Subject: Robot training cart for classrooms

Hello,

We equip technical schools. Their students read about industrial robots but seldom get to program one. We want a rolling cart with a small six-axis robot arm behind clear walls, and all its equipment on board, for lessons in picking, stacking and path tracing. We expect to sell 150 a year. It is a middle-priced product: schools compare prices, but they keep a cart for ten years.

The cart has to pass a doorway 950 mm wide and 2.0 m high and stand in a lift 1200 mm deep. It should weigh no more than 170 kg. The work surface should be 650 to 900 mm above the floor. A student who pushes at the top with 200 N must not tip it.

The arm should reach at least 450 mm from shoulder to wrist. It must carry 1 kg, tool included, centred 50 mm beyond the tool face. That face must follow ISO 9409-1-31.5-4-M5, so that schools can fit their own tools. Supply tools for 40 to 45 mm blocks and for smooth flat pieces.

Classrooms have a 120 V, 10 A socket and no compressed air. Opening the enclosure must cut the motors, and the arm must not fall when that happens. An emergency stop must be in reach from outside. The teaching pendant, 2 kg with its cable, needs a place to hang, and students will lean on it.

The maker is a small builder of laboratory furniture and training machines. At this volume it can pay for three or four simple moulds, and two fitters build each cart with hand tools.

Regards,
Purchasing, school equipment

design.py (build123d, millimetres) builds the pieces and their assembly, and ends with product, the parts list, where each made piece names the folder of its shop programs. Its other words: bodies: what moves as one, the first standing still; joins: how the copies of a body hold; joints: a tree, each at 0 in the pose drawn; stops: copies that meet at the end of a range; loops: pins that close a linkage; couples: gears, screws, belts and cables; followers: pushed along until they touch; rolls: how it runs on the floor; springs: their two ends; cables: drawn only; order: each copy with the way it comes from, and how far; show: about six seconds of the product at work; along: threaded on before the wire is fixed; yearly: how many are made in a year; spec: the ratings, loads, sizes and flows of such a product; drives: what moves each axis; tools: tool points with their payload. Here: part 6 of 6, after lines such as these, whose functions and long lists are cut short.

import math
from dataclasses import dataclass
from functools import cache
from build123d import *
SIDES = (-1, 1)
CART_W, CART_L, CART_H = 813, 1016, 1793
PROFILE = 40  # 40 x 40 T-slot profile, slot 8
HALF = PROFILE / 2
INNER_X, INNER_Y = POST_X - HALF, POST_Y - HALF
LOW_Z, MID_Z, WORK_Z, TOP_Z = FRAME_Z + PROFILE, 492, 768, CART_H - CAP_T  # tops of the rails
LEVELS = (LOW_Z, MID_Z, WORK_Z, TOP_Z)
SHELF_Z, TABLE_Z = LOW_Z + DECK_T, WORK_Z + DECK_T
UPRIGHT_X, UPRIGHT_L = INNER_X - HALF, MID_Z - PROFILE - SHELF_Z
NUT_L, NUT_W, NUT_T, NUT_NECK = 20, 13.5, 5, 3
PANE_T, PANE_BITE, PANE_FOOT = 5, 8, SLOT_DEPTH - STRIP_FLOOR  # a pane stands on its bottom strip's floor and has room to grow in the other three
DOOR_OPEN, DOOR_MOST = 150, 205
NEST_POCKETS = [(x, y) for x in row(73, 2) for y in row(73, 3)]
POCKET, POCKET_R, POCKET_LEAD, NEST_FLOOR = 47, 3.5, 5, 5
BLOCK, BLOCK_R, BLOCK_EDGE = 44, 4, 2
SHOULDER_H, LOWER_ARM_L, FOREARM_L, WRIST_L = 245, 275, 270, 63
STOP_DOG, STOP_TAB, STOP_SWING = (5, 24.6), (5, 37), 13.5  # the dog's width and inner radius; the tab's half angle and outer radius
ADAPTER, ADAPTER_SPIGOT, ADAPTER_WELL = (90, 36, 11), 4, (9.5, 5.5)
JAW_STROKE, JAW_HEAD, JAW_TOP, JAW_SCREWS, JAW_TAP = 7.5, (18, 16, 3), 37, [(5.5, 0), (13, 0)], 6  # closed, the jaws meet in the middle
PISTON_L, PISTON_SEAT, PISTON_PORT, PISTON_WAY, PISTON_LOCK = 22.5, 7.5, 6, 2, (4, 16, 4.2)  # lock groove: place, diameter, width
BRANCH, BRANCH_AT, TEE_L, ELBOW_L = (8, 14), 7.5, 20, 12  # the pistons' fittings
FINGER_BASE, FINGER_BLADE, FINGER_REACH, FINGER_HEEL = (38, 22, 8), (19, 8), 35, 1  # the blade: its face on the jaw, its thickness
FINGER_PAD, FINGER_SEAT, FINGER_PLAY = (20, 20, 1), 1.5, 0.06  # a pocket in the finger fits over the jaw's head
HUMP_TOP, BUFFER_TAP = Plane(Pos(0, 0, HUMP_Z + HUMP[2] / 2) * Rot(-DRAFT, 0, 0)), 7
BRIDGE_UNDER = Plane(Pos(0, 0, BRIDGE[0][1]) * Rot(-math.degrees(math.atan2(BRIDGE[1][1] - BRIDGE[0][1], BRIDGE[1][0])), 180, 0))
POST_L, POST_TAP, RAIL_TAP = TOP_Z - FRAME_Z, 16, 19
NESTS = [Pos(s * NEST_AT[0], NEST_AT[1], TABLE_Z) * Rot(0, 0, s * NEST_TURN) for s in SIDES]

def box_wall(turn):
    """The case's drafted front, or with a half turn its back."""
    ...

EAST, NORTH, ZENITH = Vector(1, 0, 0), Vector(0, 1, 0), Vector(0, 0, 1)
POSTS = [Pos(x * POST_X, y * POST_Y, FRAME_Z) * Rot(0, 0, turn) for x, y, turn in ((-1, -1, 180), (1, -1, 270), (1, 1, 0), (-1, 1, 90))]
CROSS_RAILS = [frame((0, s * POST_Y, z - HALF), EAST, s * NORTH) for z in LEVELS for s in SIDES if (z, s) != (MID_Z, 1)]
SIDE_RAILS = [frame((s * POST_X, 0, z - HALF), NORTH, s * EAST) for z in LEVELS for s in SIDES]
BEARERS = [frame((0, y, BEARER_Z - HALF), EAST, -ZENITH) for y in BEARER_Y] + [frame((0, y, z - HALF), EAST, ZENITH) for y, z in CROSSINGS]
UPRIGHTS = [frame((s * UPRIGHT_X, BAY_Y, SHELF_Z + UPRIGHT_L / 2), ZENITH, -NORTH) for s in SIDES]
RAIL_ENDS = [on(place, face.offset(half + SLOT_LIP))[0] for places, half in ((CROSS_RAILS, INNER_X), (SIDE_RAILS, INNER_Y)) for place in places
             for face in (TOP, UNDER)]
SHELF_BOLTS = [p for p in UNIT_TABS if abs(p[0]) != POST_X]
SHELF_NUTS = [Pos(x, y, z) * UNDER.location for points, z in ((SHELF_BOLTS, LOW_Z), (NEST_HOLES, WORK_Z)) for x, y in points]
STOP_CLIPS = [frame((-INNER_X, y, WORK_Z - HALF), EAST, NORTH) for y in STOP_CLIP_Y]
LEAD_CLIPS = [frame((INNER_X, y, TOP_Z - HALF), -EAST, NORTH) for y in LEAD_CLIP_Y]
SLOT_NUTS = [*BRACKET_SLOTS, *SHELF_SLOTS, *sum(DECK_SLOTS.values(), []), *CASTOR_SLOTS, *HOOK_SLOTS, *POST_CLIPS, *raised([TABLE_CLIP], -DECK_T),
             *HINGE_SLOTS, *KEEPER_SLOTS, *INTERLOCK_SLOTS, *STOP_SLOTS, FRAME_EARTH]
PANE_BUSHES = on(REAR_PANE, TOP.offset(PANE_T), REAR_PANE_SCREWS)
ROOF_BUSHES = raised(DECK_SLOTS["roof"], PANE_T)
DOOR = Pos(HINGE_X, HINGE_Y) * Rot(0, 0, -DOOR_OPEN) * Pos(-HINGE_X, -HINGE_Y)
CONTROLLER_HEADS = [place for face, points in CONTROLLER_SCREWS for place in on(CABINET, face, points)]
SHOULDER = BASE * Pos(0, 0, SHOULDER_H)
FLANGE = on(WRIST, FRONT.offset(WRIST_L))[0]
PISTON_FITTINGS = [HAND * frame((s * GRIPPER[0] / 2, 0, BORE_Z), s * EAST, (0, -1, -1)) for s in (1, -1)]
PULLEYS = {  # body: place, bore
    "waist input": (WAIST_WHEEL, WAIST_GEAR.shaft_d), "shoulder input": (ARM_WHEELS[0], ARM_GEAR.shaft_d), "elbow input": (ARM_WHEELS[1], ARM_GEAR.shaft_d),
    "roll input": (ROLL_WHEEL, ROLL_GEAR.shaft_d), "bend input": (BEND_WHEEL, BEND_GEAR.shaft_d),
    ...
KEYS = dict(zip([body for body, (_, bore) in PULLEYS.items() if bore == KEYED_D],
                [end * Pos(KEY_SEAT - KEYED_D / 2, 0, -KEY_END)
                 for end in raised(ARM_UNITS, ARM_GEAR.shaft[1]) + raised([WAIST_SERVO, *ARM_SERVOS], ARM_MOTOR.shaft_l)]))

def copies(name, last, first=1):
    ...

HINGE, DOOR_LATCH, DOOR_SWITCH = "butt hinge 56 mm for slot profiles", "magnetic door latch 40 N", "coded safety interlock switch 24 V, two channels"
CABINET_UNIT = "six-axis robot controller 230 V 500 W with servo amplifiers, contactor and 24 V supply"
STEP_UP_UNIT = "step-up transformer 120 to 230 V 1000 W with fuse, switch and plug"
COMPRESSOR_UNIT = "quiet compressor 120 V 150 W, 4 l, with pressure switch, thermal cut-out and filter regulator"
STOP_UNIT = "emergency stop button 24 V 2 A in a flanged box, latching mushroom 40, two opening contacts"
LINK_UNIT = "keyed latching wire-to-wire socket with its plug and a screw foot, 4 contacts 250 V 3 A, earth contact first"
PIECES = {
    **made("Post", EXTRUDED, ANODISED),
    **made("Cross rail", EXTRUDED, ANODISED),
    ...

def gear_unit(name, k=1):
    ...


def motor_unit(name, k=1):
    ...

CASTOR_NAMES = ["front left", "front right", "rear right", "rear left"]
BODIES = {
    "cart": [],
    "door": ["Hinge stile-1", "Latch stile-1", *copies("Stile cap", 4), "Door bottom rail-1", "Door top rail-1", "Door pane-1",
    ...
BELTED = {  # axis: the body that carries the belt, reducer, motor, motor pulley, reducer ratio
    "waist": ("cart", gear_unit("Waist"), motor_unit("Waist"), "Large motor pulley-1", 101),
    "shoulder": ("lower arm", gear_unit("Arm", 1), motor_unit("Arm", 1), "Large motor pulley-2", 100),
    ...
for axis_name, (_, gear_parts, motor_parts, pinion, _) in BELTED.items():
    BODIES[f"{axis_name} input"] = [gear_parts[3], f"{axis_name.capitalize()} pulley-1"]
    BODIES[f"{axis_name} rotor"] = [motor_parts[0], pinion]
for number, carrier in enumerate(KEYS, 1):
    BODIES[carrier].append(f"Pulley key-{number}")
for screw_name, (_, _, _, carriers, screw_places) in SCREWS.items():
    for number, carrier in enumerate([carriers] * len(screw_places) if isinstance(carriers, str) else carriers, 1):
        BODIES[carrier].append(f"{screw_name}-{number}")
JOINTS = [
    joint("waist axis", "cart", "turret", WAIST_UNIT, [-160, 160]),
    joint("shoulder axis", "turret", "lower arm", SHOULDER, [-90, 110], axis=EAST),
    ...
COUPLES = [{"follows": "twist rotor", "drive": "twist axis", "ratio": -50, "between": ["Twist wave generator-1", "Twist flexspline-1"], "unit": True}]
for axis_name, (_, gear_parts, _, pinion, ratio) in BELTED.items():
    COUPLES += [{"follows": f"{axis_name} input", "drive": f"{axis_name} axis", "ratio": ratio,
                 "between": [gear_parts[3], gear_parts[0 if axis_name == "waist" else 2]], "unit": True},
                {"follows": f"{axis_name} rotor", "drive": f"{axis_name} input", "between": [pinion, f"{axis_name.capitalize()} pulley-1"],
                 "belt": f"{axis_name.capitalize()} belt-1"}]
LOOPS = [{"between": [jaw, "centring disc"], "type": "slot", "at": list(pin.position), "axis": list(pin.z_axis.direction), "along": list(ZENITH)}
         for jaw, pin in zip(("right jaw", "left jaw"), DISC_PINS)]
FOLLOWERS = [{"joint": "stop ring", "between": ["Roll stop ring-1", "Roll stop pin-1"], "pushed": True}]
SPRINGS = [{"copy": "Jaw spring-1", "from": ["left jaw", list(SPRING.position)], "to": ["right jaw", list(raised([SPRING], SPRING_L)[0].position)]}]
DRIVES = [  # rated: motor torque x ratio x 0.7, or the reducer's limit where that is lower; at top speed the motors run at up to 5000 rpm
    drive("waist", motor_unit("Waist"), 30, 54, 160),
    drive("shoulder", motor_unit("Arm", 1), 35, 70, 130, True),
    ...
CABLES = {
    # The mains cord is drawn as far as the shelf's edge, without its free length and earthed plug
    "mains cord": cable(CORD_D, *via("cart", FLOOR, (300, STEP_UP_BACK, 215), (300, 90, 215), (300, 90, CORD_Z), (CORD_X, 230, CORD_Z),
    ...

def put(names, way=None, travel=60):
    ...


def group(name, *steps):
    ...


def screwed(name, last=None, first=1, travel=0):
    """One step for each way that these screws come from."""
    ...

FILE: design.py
def nuts_in(place, length, start=None):
    """The slot nuts that lie in a profile."""
    start = -length / 2 if start is None else start
    spots = [(place.inverse() * nut).position for nut in SLOT_NUTS]
    return [f"Slot nut-{k}" for k, p in enumerate(spots, 1)
            if abs(max(abs(p.X), abs(p.Y)) - HALF) < 0.01 and min(abs(p.X), abs(p.Y)) < 0.01 and start < p.Z < start + length]


def fitted(copy, place, length, end_screw=None):
    """A profile gets its slot nuts and end screws on the bench."""
    nuts = nuts_in(place, length)
    steps = [put(nuts, place.z_axis.direction, length + NUT_L)] * bool(nuts)
    for k in (end_screw, end_screw + 1) if end_screw else ():
        way = RAIL_ENDS[k - 1].z_axis.direction
        steps += [group(f"rail screw {k}", put(f"Rail screw-{k}"), put(f"Earthing washer-{k}", -way, 22)), put(f"@rail screw {k}", way, 22)]
    return group(copy, put(copy), *steps)


def rails(z):
    """The rails of one level slide down the posts, with their screws' heads in the slots."""
    profiles = [(f"Cross rail-{k}", place, 2 * INNER_X) for k, place in enumerate(CROSS_RAILS, 1)] + [(f"Side rail-{k}", place, 2 * INNER_Y)
        for k, place in enumerate(SIDE_RAILS, 1)]
    return [step for k, (copy, place, length) in enumerate(profiles) if abs(place.position.Z + HALF - z) < 1
            for step in (fitted(copy, place, length, 2 * k + 1), put(f"@{copy}", ZENITH, CART_H - z + PROFILE))]


def pulley_on(body, pulley, sense=1):
    k = list(PULLEYS).index(body) + 1
    key = [put(f"Pulley key-{n}", way_of(place, (-1, 0, 0)), 5) for n, (keyed, place) in enumerate(KEYS.items(), 1) if keyed == body]
    return [*key, put(pulley, sense * PULLEYS[body][0].z_axis.direction, 25), *screwed("Pulley set screw", k, k)]


def motor_group(axis_name, plate, screw, k):
    _, _, motor, pinion, _ = BELTED[axis_name]
    body = f"{axis_name} rotor"
    return group(f"{axis_name} motor", put(motor), put(plate, PULLEYS[body][0].z_axis.direction, 25), *screwed(screw, 2 * k, 2 * k - 1),
                 *pulley_on(body, pinion))


def gear_group(axis_name, sense=1):
    return group(f"{axis_name} gear", put(BELTED[axis_name][1]), *pulley_on(f"{axis_name} input", f"{axis_name.capitalize()} pulley-1", sense))


def belt_on(name):
    return {"put": [f"{name} belt-1"], "in_place": "wound"}


def arm_joint(k, axis_name, barrel_name):
    lug = 2 * k - 1
    return [put(f"@{axis_name} gear", EAST), *screwed("Arm flange screw", 6 * k, 6 * k - 5), *screwed("Arm hub screw", 6 * k, 6 * k - 5, 120),
            put(f"{barrel_name} cable post-1", -EAST, 110), put(f"Link earth lug-{lug}", -EAST, 110), *screwed("Link earth screw", lug, lug, 110),
            bearing("Support bearing", k), put([f"Trunnion-{k}"], -EAST, 20), *screwed("Trunnion screw", 4 * k, 4 * k - 3), put(f"Cable bush-{k}", -EAST, 25)]


def bearing(name, k=1):
    return put([f"{name} outer-{k}", f"{name} inner-{k}"], -EAST, 30)


def way_of(place, local):
    return (place * Pos(*local)).position - place.position


def parts_of(unit):
    return [f"{name}-1" for name, piece in PIECES.items() if piece.get("bought") == unit]


ARM_ORDER = [
    *[gear_group(axis_name, -1 if axis_name in ("waist", "bend") else 1) for axis_name in BELTED],
    *[motor_group(axis_name, f"Motor plate-{k}", "Large motor screw", k) for k, axis_name in enumerate(("waist", "shoulder", "elbow"), 1)],
    motor_group("roll", "Roll motor bracket-1", "Small motor screw", 1),
    motor_group("bend", "Bend motor plate-1", "Small motor screw", 2),
    group("twist drive", put(gear_unit("Twist")), put(motor_unit("Twist"), NORTH, 20), *screwed("Twist motor screw")),
    group("connectors", put("Connector plate-1"),
          put(copies("Board pillar", 4), ZENITH, 10), put("Encoder board-1", ZENITH), *screwed("Board screw", 3, travel=70),
          put("Base cable post-1", ZENITH, 10),
          put("Power socket-1", -NORTH, 18), *screwed("Socket screw"), put("Power plug-1", NORTH, 20),
          put(["Signal socket-1", "Air inlet-1"], NORTH, 15), put(["Socket nut-1", "Air inlet nut-1"], -NORTH, 12)),
    group("battery", put("Battery lid-1"), put("Battery holder-1", -ZENITH, 20), *screwed("Battery screw", travel=20), put("Encoder battery-1", -ZENITH, 20)),
    group("waist sleeve", put("Waist sleeve-1"), put("Waist liner-1", ZENITH, 90)),
    group("roll sleeve", put("Roll sleeve-1"), put("Roll liner-1", NORTH, 70)),
    group("base", put("Base-1"), put(copies("Waist stop pad", 2), ZENITH, 20)),
    group("lower arm", put("Lower arm-1"), put(copies("Shoulder buffer", 4, 3), BRIDGE_UNDER.z_dir, 10)),
    group("elbow", put("Elbow housing-1"), put("@roll sleeve", -NORTH, 20), put("Roll stop pin-1", -NORTH, 15)),
    group("forearm", put("Forearm-1"),
          put("@roll gear", NORTH, 70), *screwed("Roll flange screw"), put("Roll stop ring-1", NORTH, 10),
          put("@elbow", NORTH, 70), *screwed("Roll hub screw", travel=100),
          {"put": ["@roll motor"], "path": [[0, -13, 0], [-14, 0, 0], [0, 0, 70]]}, belt_on("Roll"), *screwed("Roll bracket screw"),
          put("Forearm cable post-1", ZENITH, 70),
          put("Wrist body-1", -NORTH, 80), put("@bend gear", EAST), *screwed("Bend flange screw"), *screwed("Bend hub screw", travel=80),
          bearing("Wrist bearing"), put("Wrist trunnion-1", -EAST, 20), *screwed("Wrist trunnion screw"),
          {"put": ["Wrist lead clamp-1"], "path": [[33, 0, 0], [0, -60, 0]]},
          put("@bend motor", EAST, 70), belt_on("Bend"), *screwed("Bend plate screw"),
          put("@twist drive", -NORTH, 80), *screwed("Twist flange screw"), *screwed("Lead clamp screw"),
          put("Tool flange-1", -NORTH, 20), *screwed("Twist hub screw"),
          put(copies("Board pillar", 8, 5), -EAST, 6), put("Encoder board-2", -EAST, 20), *screwed("Board screw", 7, 4, 20),
          put(["Wrist cable post-1", "Forearm earth lug-1"], -EAST, 10), *screwed("Link earth screw", 4, 4),
          put(parts_of(LINK_UNIT), -EAST, 10), *screwed("Wrist socket screw", travel=15)),
    group("arm", put("Turret-1"), put(copies("Shoulder buffer", 2), HUMP_TOP.z_dir, 10), put("@waist sleeve", -ZENITH, 20), put("Waist stop pin-1", -ZENITH, 20),
          put("@waist gear", -ZENITH, 90), *screwed("Waist flange screw"),
          put("@base", -ZENITH, 90), *screwed("Waist hub screw"), put("Base earth lug-1", -ZENITH, 100), *screwed("Base earth screw", travel=100),
          put(copies("Waist pillar", 2), -ZENITH, 100), put("@waist motor", -ZENITH, 100), belt_on("Waist"), *screwed("Waist plate screw"),
          put("@connectors", NORTH, 70), *screwed("Connector plate screw"), put("@battery", ZENITH, 25), *screwed("Battery lid screw"),
          put("@lower arm", ZENITH, 100), *arm_joint(1, "shoulder", "Turret"), put("@forearm", ZENITH, 100), *arm_joint(2, "elbow", "Elbow"),
          put("@shoulder motor", EAST, 130), put("@elbow motor", EAST, 130), belt_on("Shoulder"), belt_on("Elbow"), *screwed("Arm plate tension screw"),
          put(["Shoulder cable post-1", "Lower arm cable post-1", "Link earth lug-2"], -EAST, 20), *screwed("Link earth screw", 2, 2, 20),
          put("Arm cover-1", EAST, 30), put("Arm cover-2", -EAST, 30), *screwed("Arm cover screw"),
          put(["Turret cover-1", "Elbow cover-1"], NORTH, 10), *screwed("Turret cover screw"), *screwed("Elbow cover screw"),
          put("Forearm cover-1", EAST, 30), put("Forearm cover-2", -EAST, 30), *screwed("Forearm cover screw"),
          put("Valve cover-1", ZENITH, 20), *screwed("Valve cover screw"),
          put(["Valve manifold-1", *copies("Valve fitting", 2)], ZENITH, 20), *screwed("Valve screw")),
]
TOOL_ORDER = [
    group("disc", put("Centring disc-1"), put(copies("Disc pin", 2), -NORTH, 10)),
    group("jaws", put("Gripper jaw-1"), put("Jaw spring-1", -EAST, 20), put("Gripper jaw-2", -EAST, 20)),
    *[group(f"piston {k}", put(f"Gripper piston-{k}"), put(f"Piston seal-{k}", -way, 10), put(f"Gripper {kind} fitting-1", way, 10))
      for k, kind, way in ((1, "elbow", EAST), (2, "tee", -EAST))],
    group("gripper", put("Gripper body-1"), put("Disc pivot-1", NORTH, 10), put("@disc", -NORTH, 40), put("@jaws", -NORTH, 40),
          put("@piston 1", EAST, 30), put("@piston 2", -EAST, 30), *screwed("Piston set screw"), put("Gripper lid-1", -NORTH, 20), *screwed("Lid screw"),
          put(copies("Finger", 2), -NORTH, 20), *screwed("Finger screw"), put("Finger pad-1", -EAST, 10), put("Finger pad-2", EAST, 10)),
    group("adapter", put("Tool adapter-1"), put(copies("Gripper dowel", 2), -NORTH, 10)),
    put("Tool dowel-1", -NORTH, 15), put("@adapter", -NORTH, 20), *screwed("Adapter screw"), put("@gripper", -NORTH, 20), *screwed("Gripper screw"),
    put("Vacuum ejector-1", -ZENITH, 20), *screwed("Ejector screw"),
    put("Ejector fitting-1", -EAST, 10), put("Cup holder-1", -ZENITH, 10), put("Suction cup-1", -ZENITH, 20),
]
DOOR_ACROSS, DOOR_INSIDE = way_of(DOOR, (1, 0, 0)), way_of(DOOR, (0, 1, 0))
DOOR_ORDER = [
    group("door", put("Door bottom rail-1"), put("Rail glazing strip-1", ZENITH, 20), put("Door pane-1", ZENITH, 20), put("Rail glazing strip-2", ZENITH, 20),
          put("Door top rail-1", ZENITH, 20),
          put("Stile glazing strip-1", -DOOR_ACROSS, 20), put("Stile glazing strip-2", DOOR_ACROSS, 20), put("Hinge stile-1", -DOOR_ACROSS, 20),
          put("Latch stile-1", DOOR_ACROSS, 20), *screwed("Door corner screw"),
          put(copies("Stile cap", 2), ZENITH, 15), put(copies("Stile cap", 4, 3), -ZENITH, 15),
          *[put([f"Hinge door leaf-{k}", f"Hinge post leaf-{k}"], -DOOR_ACROSS, 20) for k in range(1, 5)], *screwed("Door leaf screw"),
          put("Door handle-1", -DOOR_INSIDE, 20), *screwed("Handle screw"),
          put(["Latch body-1", "Latch magnet-1"], DOOR_INSIDE, 20), *screwed("Latch screw"), put("Interlock actuator-1", DOOR_INSIDE, 20),
          *screwed("Actuator screw")),
    {"put": ["@door"], "path": [[8, 0, 0], [0, -80, 0]]}, *screwed("Post leaf screw", travel=60),
]
SWITCH_UNITS = [*zip(copies("Toggle switch", 8), copies("Toggle lever", 8)), *zip(copies("Push button", 6), copies("Button plunger", 6))]
IO_ORDER = [
    group("io board", put("IO board-1"), *[put(unit, ZENITH, 25) for unit in SWITCH_UNITS]),
    group("io floor", put("IO floor-1"), put(copies("IO floor nut", 4), ZENITH, 10)),
    group("io box", put("IO case-1"), put(copies("Lamp lens", 8), box_wall(0).z_dir, 10),
          put("@io board", -ZENITH), *screwed("IO board screw"), put("IO grommet-1", box_wall(180).z_dir, 10),
          put(copies("IO spacer", 4), -ZENITH, 30), put("@io floor", -ZENITH, 10), *screwed("IO floor screw")),
    group("middle shelf", put("Middle shelf-1"), put(copies("Shelf grommet", 2), ZENITH, 20), put(copies("IO foot", 4), ZENITH, 10), put("@io box", ZENITH, 10),
          *screwed("IO mounting screw")),
]
STOP_CLIP_COPIES = copies("Cable clip", len(LEAD_CLIPS + STOP_CLIPS), len(LEAD_CLIPS) + 1)
ORDER = [
    put(copies("Post", 4)), *rails(LOW_Z), fitted("Bearer-4", BEARERS[3], 2 * INNER_X), put("@Bearer-4", ZENITH, CART_H),
    put(copies("Angle bracket", 8, 7), ZENITH, CART_H), *screwed("Bracket screw", 16, 13),
    put(copies("Castor plate", 4), -ZENITH, 20), *screwed("Post foot screw"), *screwed("Castor plate screw"),
    *[put([f"Castor {part}-{k}" for part in ("stem", "fork", "wheel", "pedal") if part != "pedal" or k < 3], -ZENITH, 20) for k in range(1, 5)],
    put("Bottom shelf-1", ZENITH, CART_H), *screwed("Bottom shelf screw"),
    put(parts_of(CABINET_UNIT) + copies("Controller screw", len(CONTROLLER_HEADS), 2), ZENITH, CART_H),
    put(parts_of(STEP_UP_UNIT) + ["Transformer socket-2"], ZENITH, CART_H),
    put(parts_of(COMPRESSOR_UNIT), ZENITH, CART_H),
    *[step for k, place in enumerate(UPRIGHTS, 1) for step in (fitted(f"Upright-{k}", place, UPRIGHT_L), put(f"@Upright-{k}", ZENITH, CART_H))],
    put(copies("Angle bracket", 12, 11) + ["Cord clip-1"], ZENITH, CART_H), *screwed("Shelf screw"), *screwed("Bracket screw", 22, 21),
    *screwed("Tab screw"), put(copies("Shelf nut", len(SHELF_BOLTS)), -ZENITH, 20), put("Frame earth lug-1", -EAST, 20), *screwed("Frame earth screw"),
    *rails(MID_Z), fitted("Bearer-3", BEARERS[2], 2 * INNER_X), put("@Bearer-3", ZENITH, CART_H),
    put(copies("Angle bracket", 6, 5), ZENITH, CART_H), put(copies("Angle bracket", 10, 9), -NORTH, 60), *screwed("Bracket screw", 12, 9),
    *screwed("Bracket screw", 20, 17),
    *IO_ORDER, put("@middle shelf", ZENITH, CART_H), *screwed("Middle shelf screw"),
    *rails(WORK_Z), *[step for k in (1, 2) for step in (fitted(f"Bearer-{k}", BEARERS[k - 1], 2 * INNER_X), put(f"@Bearer-{k}", ZENITH, CART_H))],
    put(copies("Angle bracket", 4), ZENITH, CART_H), *screwed("Bracket screw", 8),
    group("hook", put("Pendant hook-1"), put(copies("Hook prong", 2), -ZENITH, 20), *screwed("Prong screw")), put("@hook", -EAST, 80), *screwed("Hook screw"),
    put(parts_of(STOP_UNIT), -EAST), *screwed("Station screw"), put(STOP_CLIP_COPIES, EAST, 20),
    put("Arm plate-1", ZENITH, CART_H), put(copies("Foot dowel", 2), ZENITH, 30), put("Worktop-1", ZENITH, CART_H), *screwed("Worktop screw"),
    *screwed("Arm plate screw"), put("Worktop grommet-1", ZENITH, 20),
    *ARM_ORDER, put("@arm", ZENITH, CART_H), *screwed("Foot bolt"), put("Service cover-1", -ZENITH, 60), *screwed("Service cover screw", travel=60),
    *TOOL_ORDER,
    put(copies("Block nest", 2), ZENITH, 40), *screwed("Nest screw"), put(copies("Shelf nut", len(SHELF_NUTS), len(SHELF_BOLTS) + 1), -ZENITH, 60),
    put(copies("Block", 6), ZENITH, 40),
    put([nut for post in POSTS for nut in nuts_in(post, POST_L, 0)], ZENITH, CART_H - TABLE_Z),
    put(copies("Side glazing strip", 2), ZENITH, 30), put(copies("Post glazing strip", 4), ZENITH, CART_H - WORK_Z),
    put(copies("Side pane", 2), ZENITH, CART_H - WORK_Z + PANE_FOOT), put(copies("Side glazing strip", 4, 3), ZENITH, 60), *rails(TOP_Z),
    put(copies("Post cap", 4), ZENITH, 20),
    put(copies("Pane clip", 7), NORTH, 40), *screwed("Clip screw", travel=45), *screwed("Table clip screw", travel=45), put("Rear pane-1", NORTH, 30),
    put(copies("Pane bush", len(PANE_BUSHES)), NORTH, 10), *screwed("Rear pane screw"),
    put("Latch keeper-1", -EAST, 20), *screwed("Keeper screw"), put(parts_of(DOOR_SWITCH), NORTH, 30), *screwed("Interlock screw"),
    put(copies("Cable clip", len(LEAD_CLIPS)), -EAST, 20), *DOOR_ORDER,
    put("Roof pane-1", ZENITH, 30), put(copies("Roof bush", len(ROOF_BUSHES)), ZENITH, 10), *screwed("Roof screw"),
]

JOINS = [
    *[[f"Post cap-{k}", f"Post-{k}", "press"] for k in range(1, 5)],
    *[[copy, stile_copy, "press"] for copy, stile_copy in zip(copies("Stile cap", 4), ["Hinge stile-1", "Latch stile-1"] * 2)],
    *[[copy, f"Side rail-{len(SIDE_RAILS)}", "snap"] for copy in copies("Cable clip", len(LEAD_CLIPS))],
    *[[copy, f"Side rail-{2 * LEVELS.index(WORK_Z) + 1}", "snap"] for copy in STOP_CLIP_COPIES],
    *[[f"Post glazing strip-{k}", f"Side pane-{(k + 1) // 2}", "clamp"] for k in range(1, 5)],
    *[[f"Side glazing strip-{k}", f"Side pane-{2 - k % 2}", "clamp"] for k in range(1, 5)],
    *[[copy, "Door pane-1", "clamp"] for copy in copies("Stile glazing strip", 2) + copies("Rail glazing strip", 2)],
    ["Worktop grommet-1", "Worktop-1", "snap"], ["IO grommet-1", "IO case-1", "snap"],
    *[[copy, "Middle shelf-1", "snap"] for copy in copies("Shelf grommet", 2)],
    *[[f"Cable bush-{k}", f"Trunnion-{k}", "snap"] for k in (1, 2)], *[[f"{name} liner-1", f"{name} sleeve-1", "snap"] for name in ("Waist", "Roll")],
    ["Encoder battery-1", "Battery holder-1", "snap"],
    *[[copy, "Block nest-1", "rests"] for copy in copies("Block", 6)],
    *[[copy, "IO board-1", "solder"] for copy, _ in SWITCH_UNITS],
    *[[copy, "IO case-1", "press"] for copy in copies("Lamp lens", 8)],
    *[[copy, "IO floor-1", "press"] for copy in copies("IO floor nut", 4)],
    *[[copy, "Arm plate-1", "press"] for copy in copies("Foot dowel", 2)],
    ["Roll stop pin-1", "Elbow housing-1", "press"], ["Waist stop pin-1", "Turret-1", "press"], *[[copy, "Base-1", "glue"] for copy in copies("Waist stop pad", 2)],
    ["Support bearing outer-1", "Turret-1", "press"], ["Support bearing outer-2", "Elbow housing-1", "press"],
    ["Wrist bearing outer-1", "Wrist body-1", "press"],
    *[[f"Support bearing inner-{k}", f"Trunnion-{k}", "glue"] for k in (1, 2)], ["Wrist bearing inner-1", "Wrist trunnion-1", "glue"],
    *[[f"Finger pad-{k}", f"Finger-{k}", "glue"] for k in (1, 2)], ["Waist sleeve-1", "Turret-1", "press"], ["Roll sleeve-1", "Elbow housing-1", "press"],
    ["Suction cup-1", "Cup holder-1", "snap"], ["Twist wave generator-1", "Twist motor rotor-1", "glue"],
    *[[copy, "Centring disc-1", "press"] for copy in copies("Disc pin", 2)], ["Disc pivot-1", "Gripper body-1", "press"],
    *[[copy, "Tool adapter-1", "press"] for copy in copies("Gripper dowel", 2)],
]


# ================================================================ at work
AXES = [f"{name} axis" for name in ("waist", "shoulder", "elbow", "roll", "bend", "twist")]
HAND_L, GRIP_DEPTH, CLEAR_OF_BLOCKS = ADAPTER[2] + JAW_TOP + FINGER_REACH, 20, 70


def pose(*angles):
    return {axis: round(angle, 2) for axis, angle in zip(AXES, angles)}


def over(nest, pocket, lift=0):
    """The fingers point down, square to the nest, round the block in this pocket."""
    wrist = (nest * Pos(*NEST_POCKETS[pocket], NEST_FLOOR + BLOCK - GRIP_DEPTH + HAND_L + WRIST_L + lift)).position - SHOULDER.position
    waist, span = math.degrees(math.atan2(wrist.X, -wrist.Y)), wrist.length
    shoulder = wrist.get_angle(ZENITH) - math.degrees(math.acos((LOWER_ARM_L**2 + span**2 - FOREARM_L**2) / (2 * LOWER_ARM_L * span)))
    elbow = math.degrees(math.acos((LOWER_ARM_L**2 + FOREARM_L**2 - span**2) / (2 * LOWER_ARM_L * FOREARM_L))) - 90
    return pose(waist, shoulder, elbow, 0, shoulder - elbow - 90, waist - nest.orientation.Z)


SHOW = [{"move": move, "seconds": seconds} for move, seconds in (
    ({"door": DOOR_OPEN}, 0.9), (over(NESTS[0], 4, CLEAR_OF_BLOCKS), 0.8), (over(NESTS[0], 4), 0.4),
    ({"grip": JAW_STROKE + FINGER_BLADE[0] - FINGER_PAD[2] - BLOCK / 2}, 0.2), (over(NESTS[0], 4, CLEAR_OF_BLOCKS), 0.4),
    (pose(0, 15, 25, 100, -35, 190), 0.8), (over(NESTS[1], 1, CLEAR_OF_BLOCKS), 0.8), (over(NESTS[1], 1), 0.4), ({"grip": 0}, 0.2),
    (over(NESTS[1], 1, CLEAR_OF_BLOCKS), 0.4), (pose(0, 0, 0, 0, 0, 0), 0.8),
)]

product = {
    "name": "Educational robot cart with six-axis arm",
    "yearly": 150,
    "pieces": PIECES,
    "bodies": BODIES,
    "joins": JOINS,
    "joints": JOINTS,
    "stops": [{"joint": "door", "at": DOOR_OPEN, "between": ["Latch magnet-1", "Latch keeper-1"]},
              *[{"joint": "stop ring", "at": s * STOP_SWING, "between": ["Roll stop ring-1", "Forearm-1"]} for s in SIDES]],
    "couples": COUPLES,
    "followers": FOLLOWERS,
    "loops": LOOPS,
    "springs": SPRINGS,
    "rolls": {"along": [0, 1, 0], "wheels": [[f"{name} wheel", f"Castor wheel-{k}"] for k, name in enumerate(CASTOR_NAMES, 1)]},
    "drives": DRIVES,
    "tools": [{"on": "Tool flange-1", "at": list(FLANGE.position), "payload_kg": 1}],
    "cables": list(CABLES.values()),
    "order": ORDER,
    "show": SHOW,
    "spec": {"grams": 145000, "volts": 120, "watts": 1200,
             "flows": [{"of": "air", "bar": 6, "in": list((fitting * Pos(*mouth)).position), "out": list((fitting * Pos(0, 0, 0.5 - PISTON_L)).position),
                        "bore": PISTON_WAY} for fitting, mouth in zip(PISTON_FITTINGS, ((BRANCH[1] - 3, 0, BRANCH_AT), (0, 0, TEE_L - 3)))]},
}
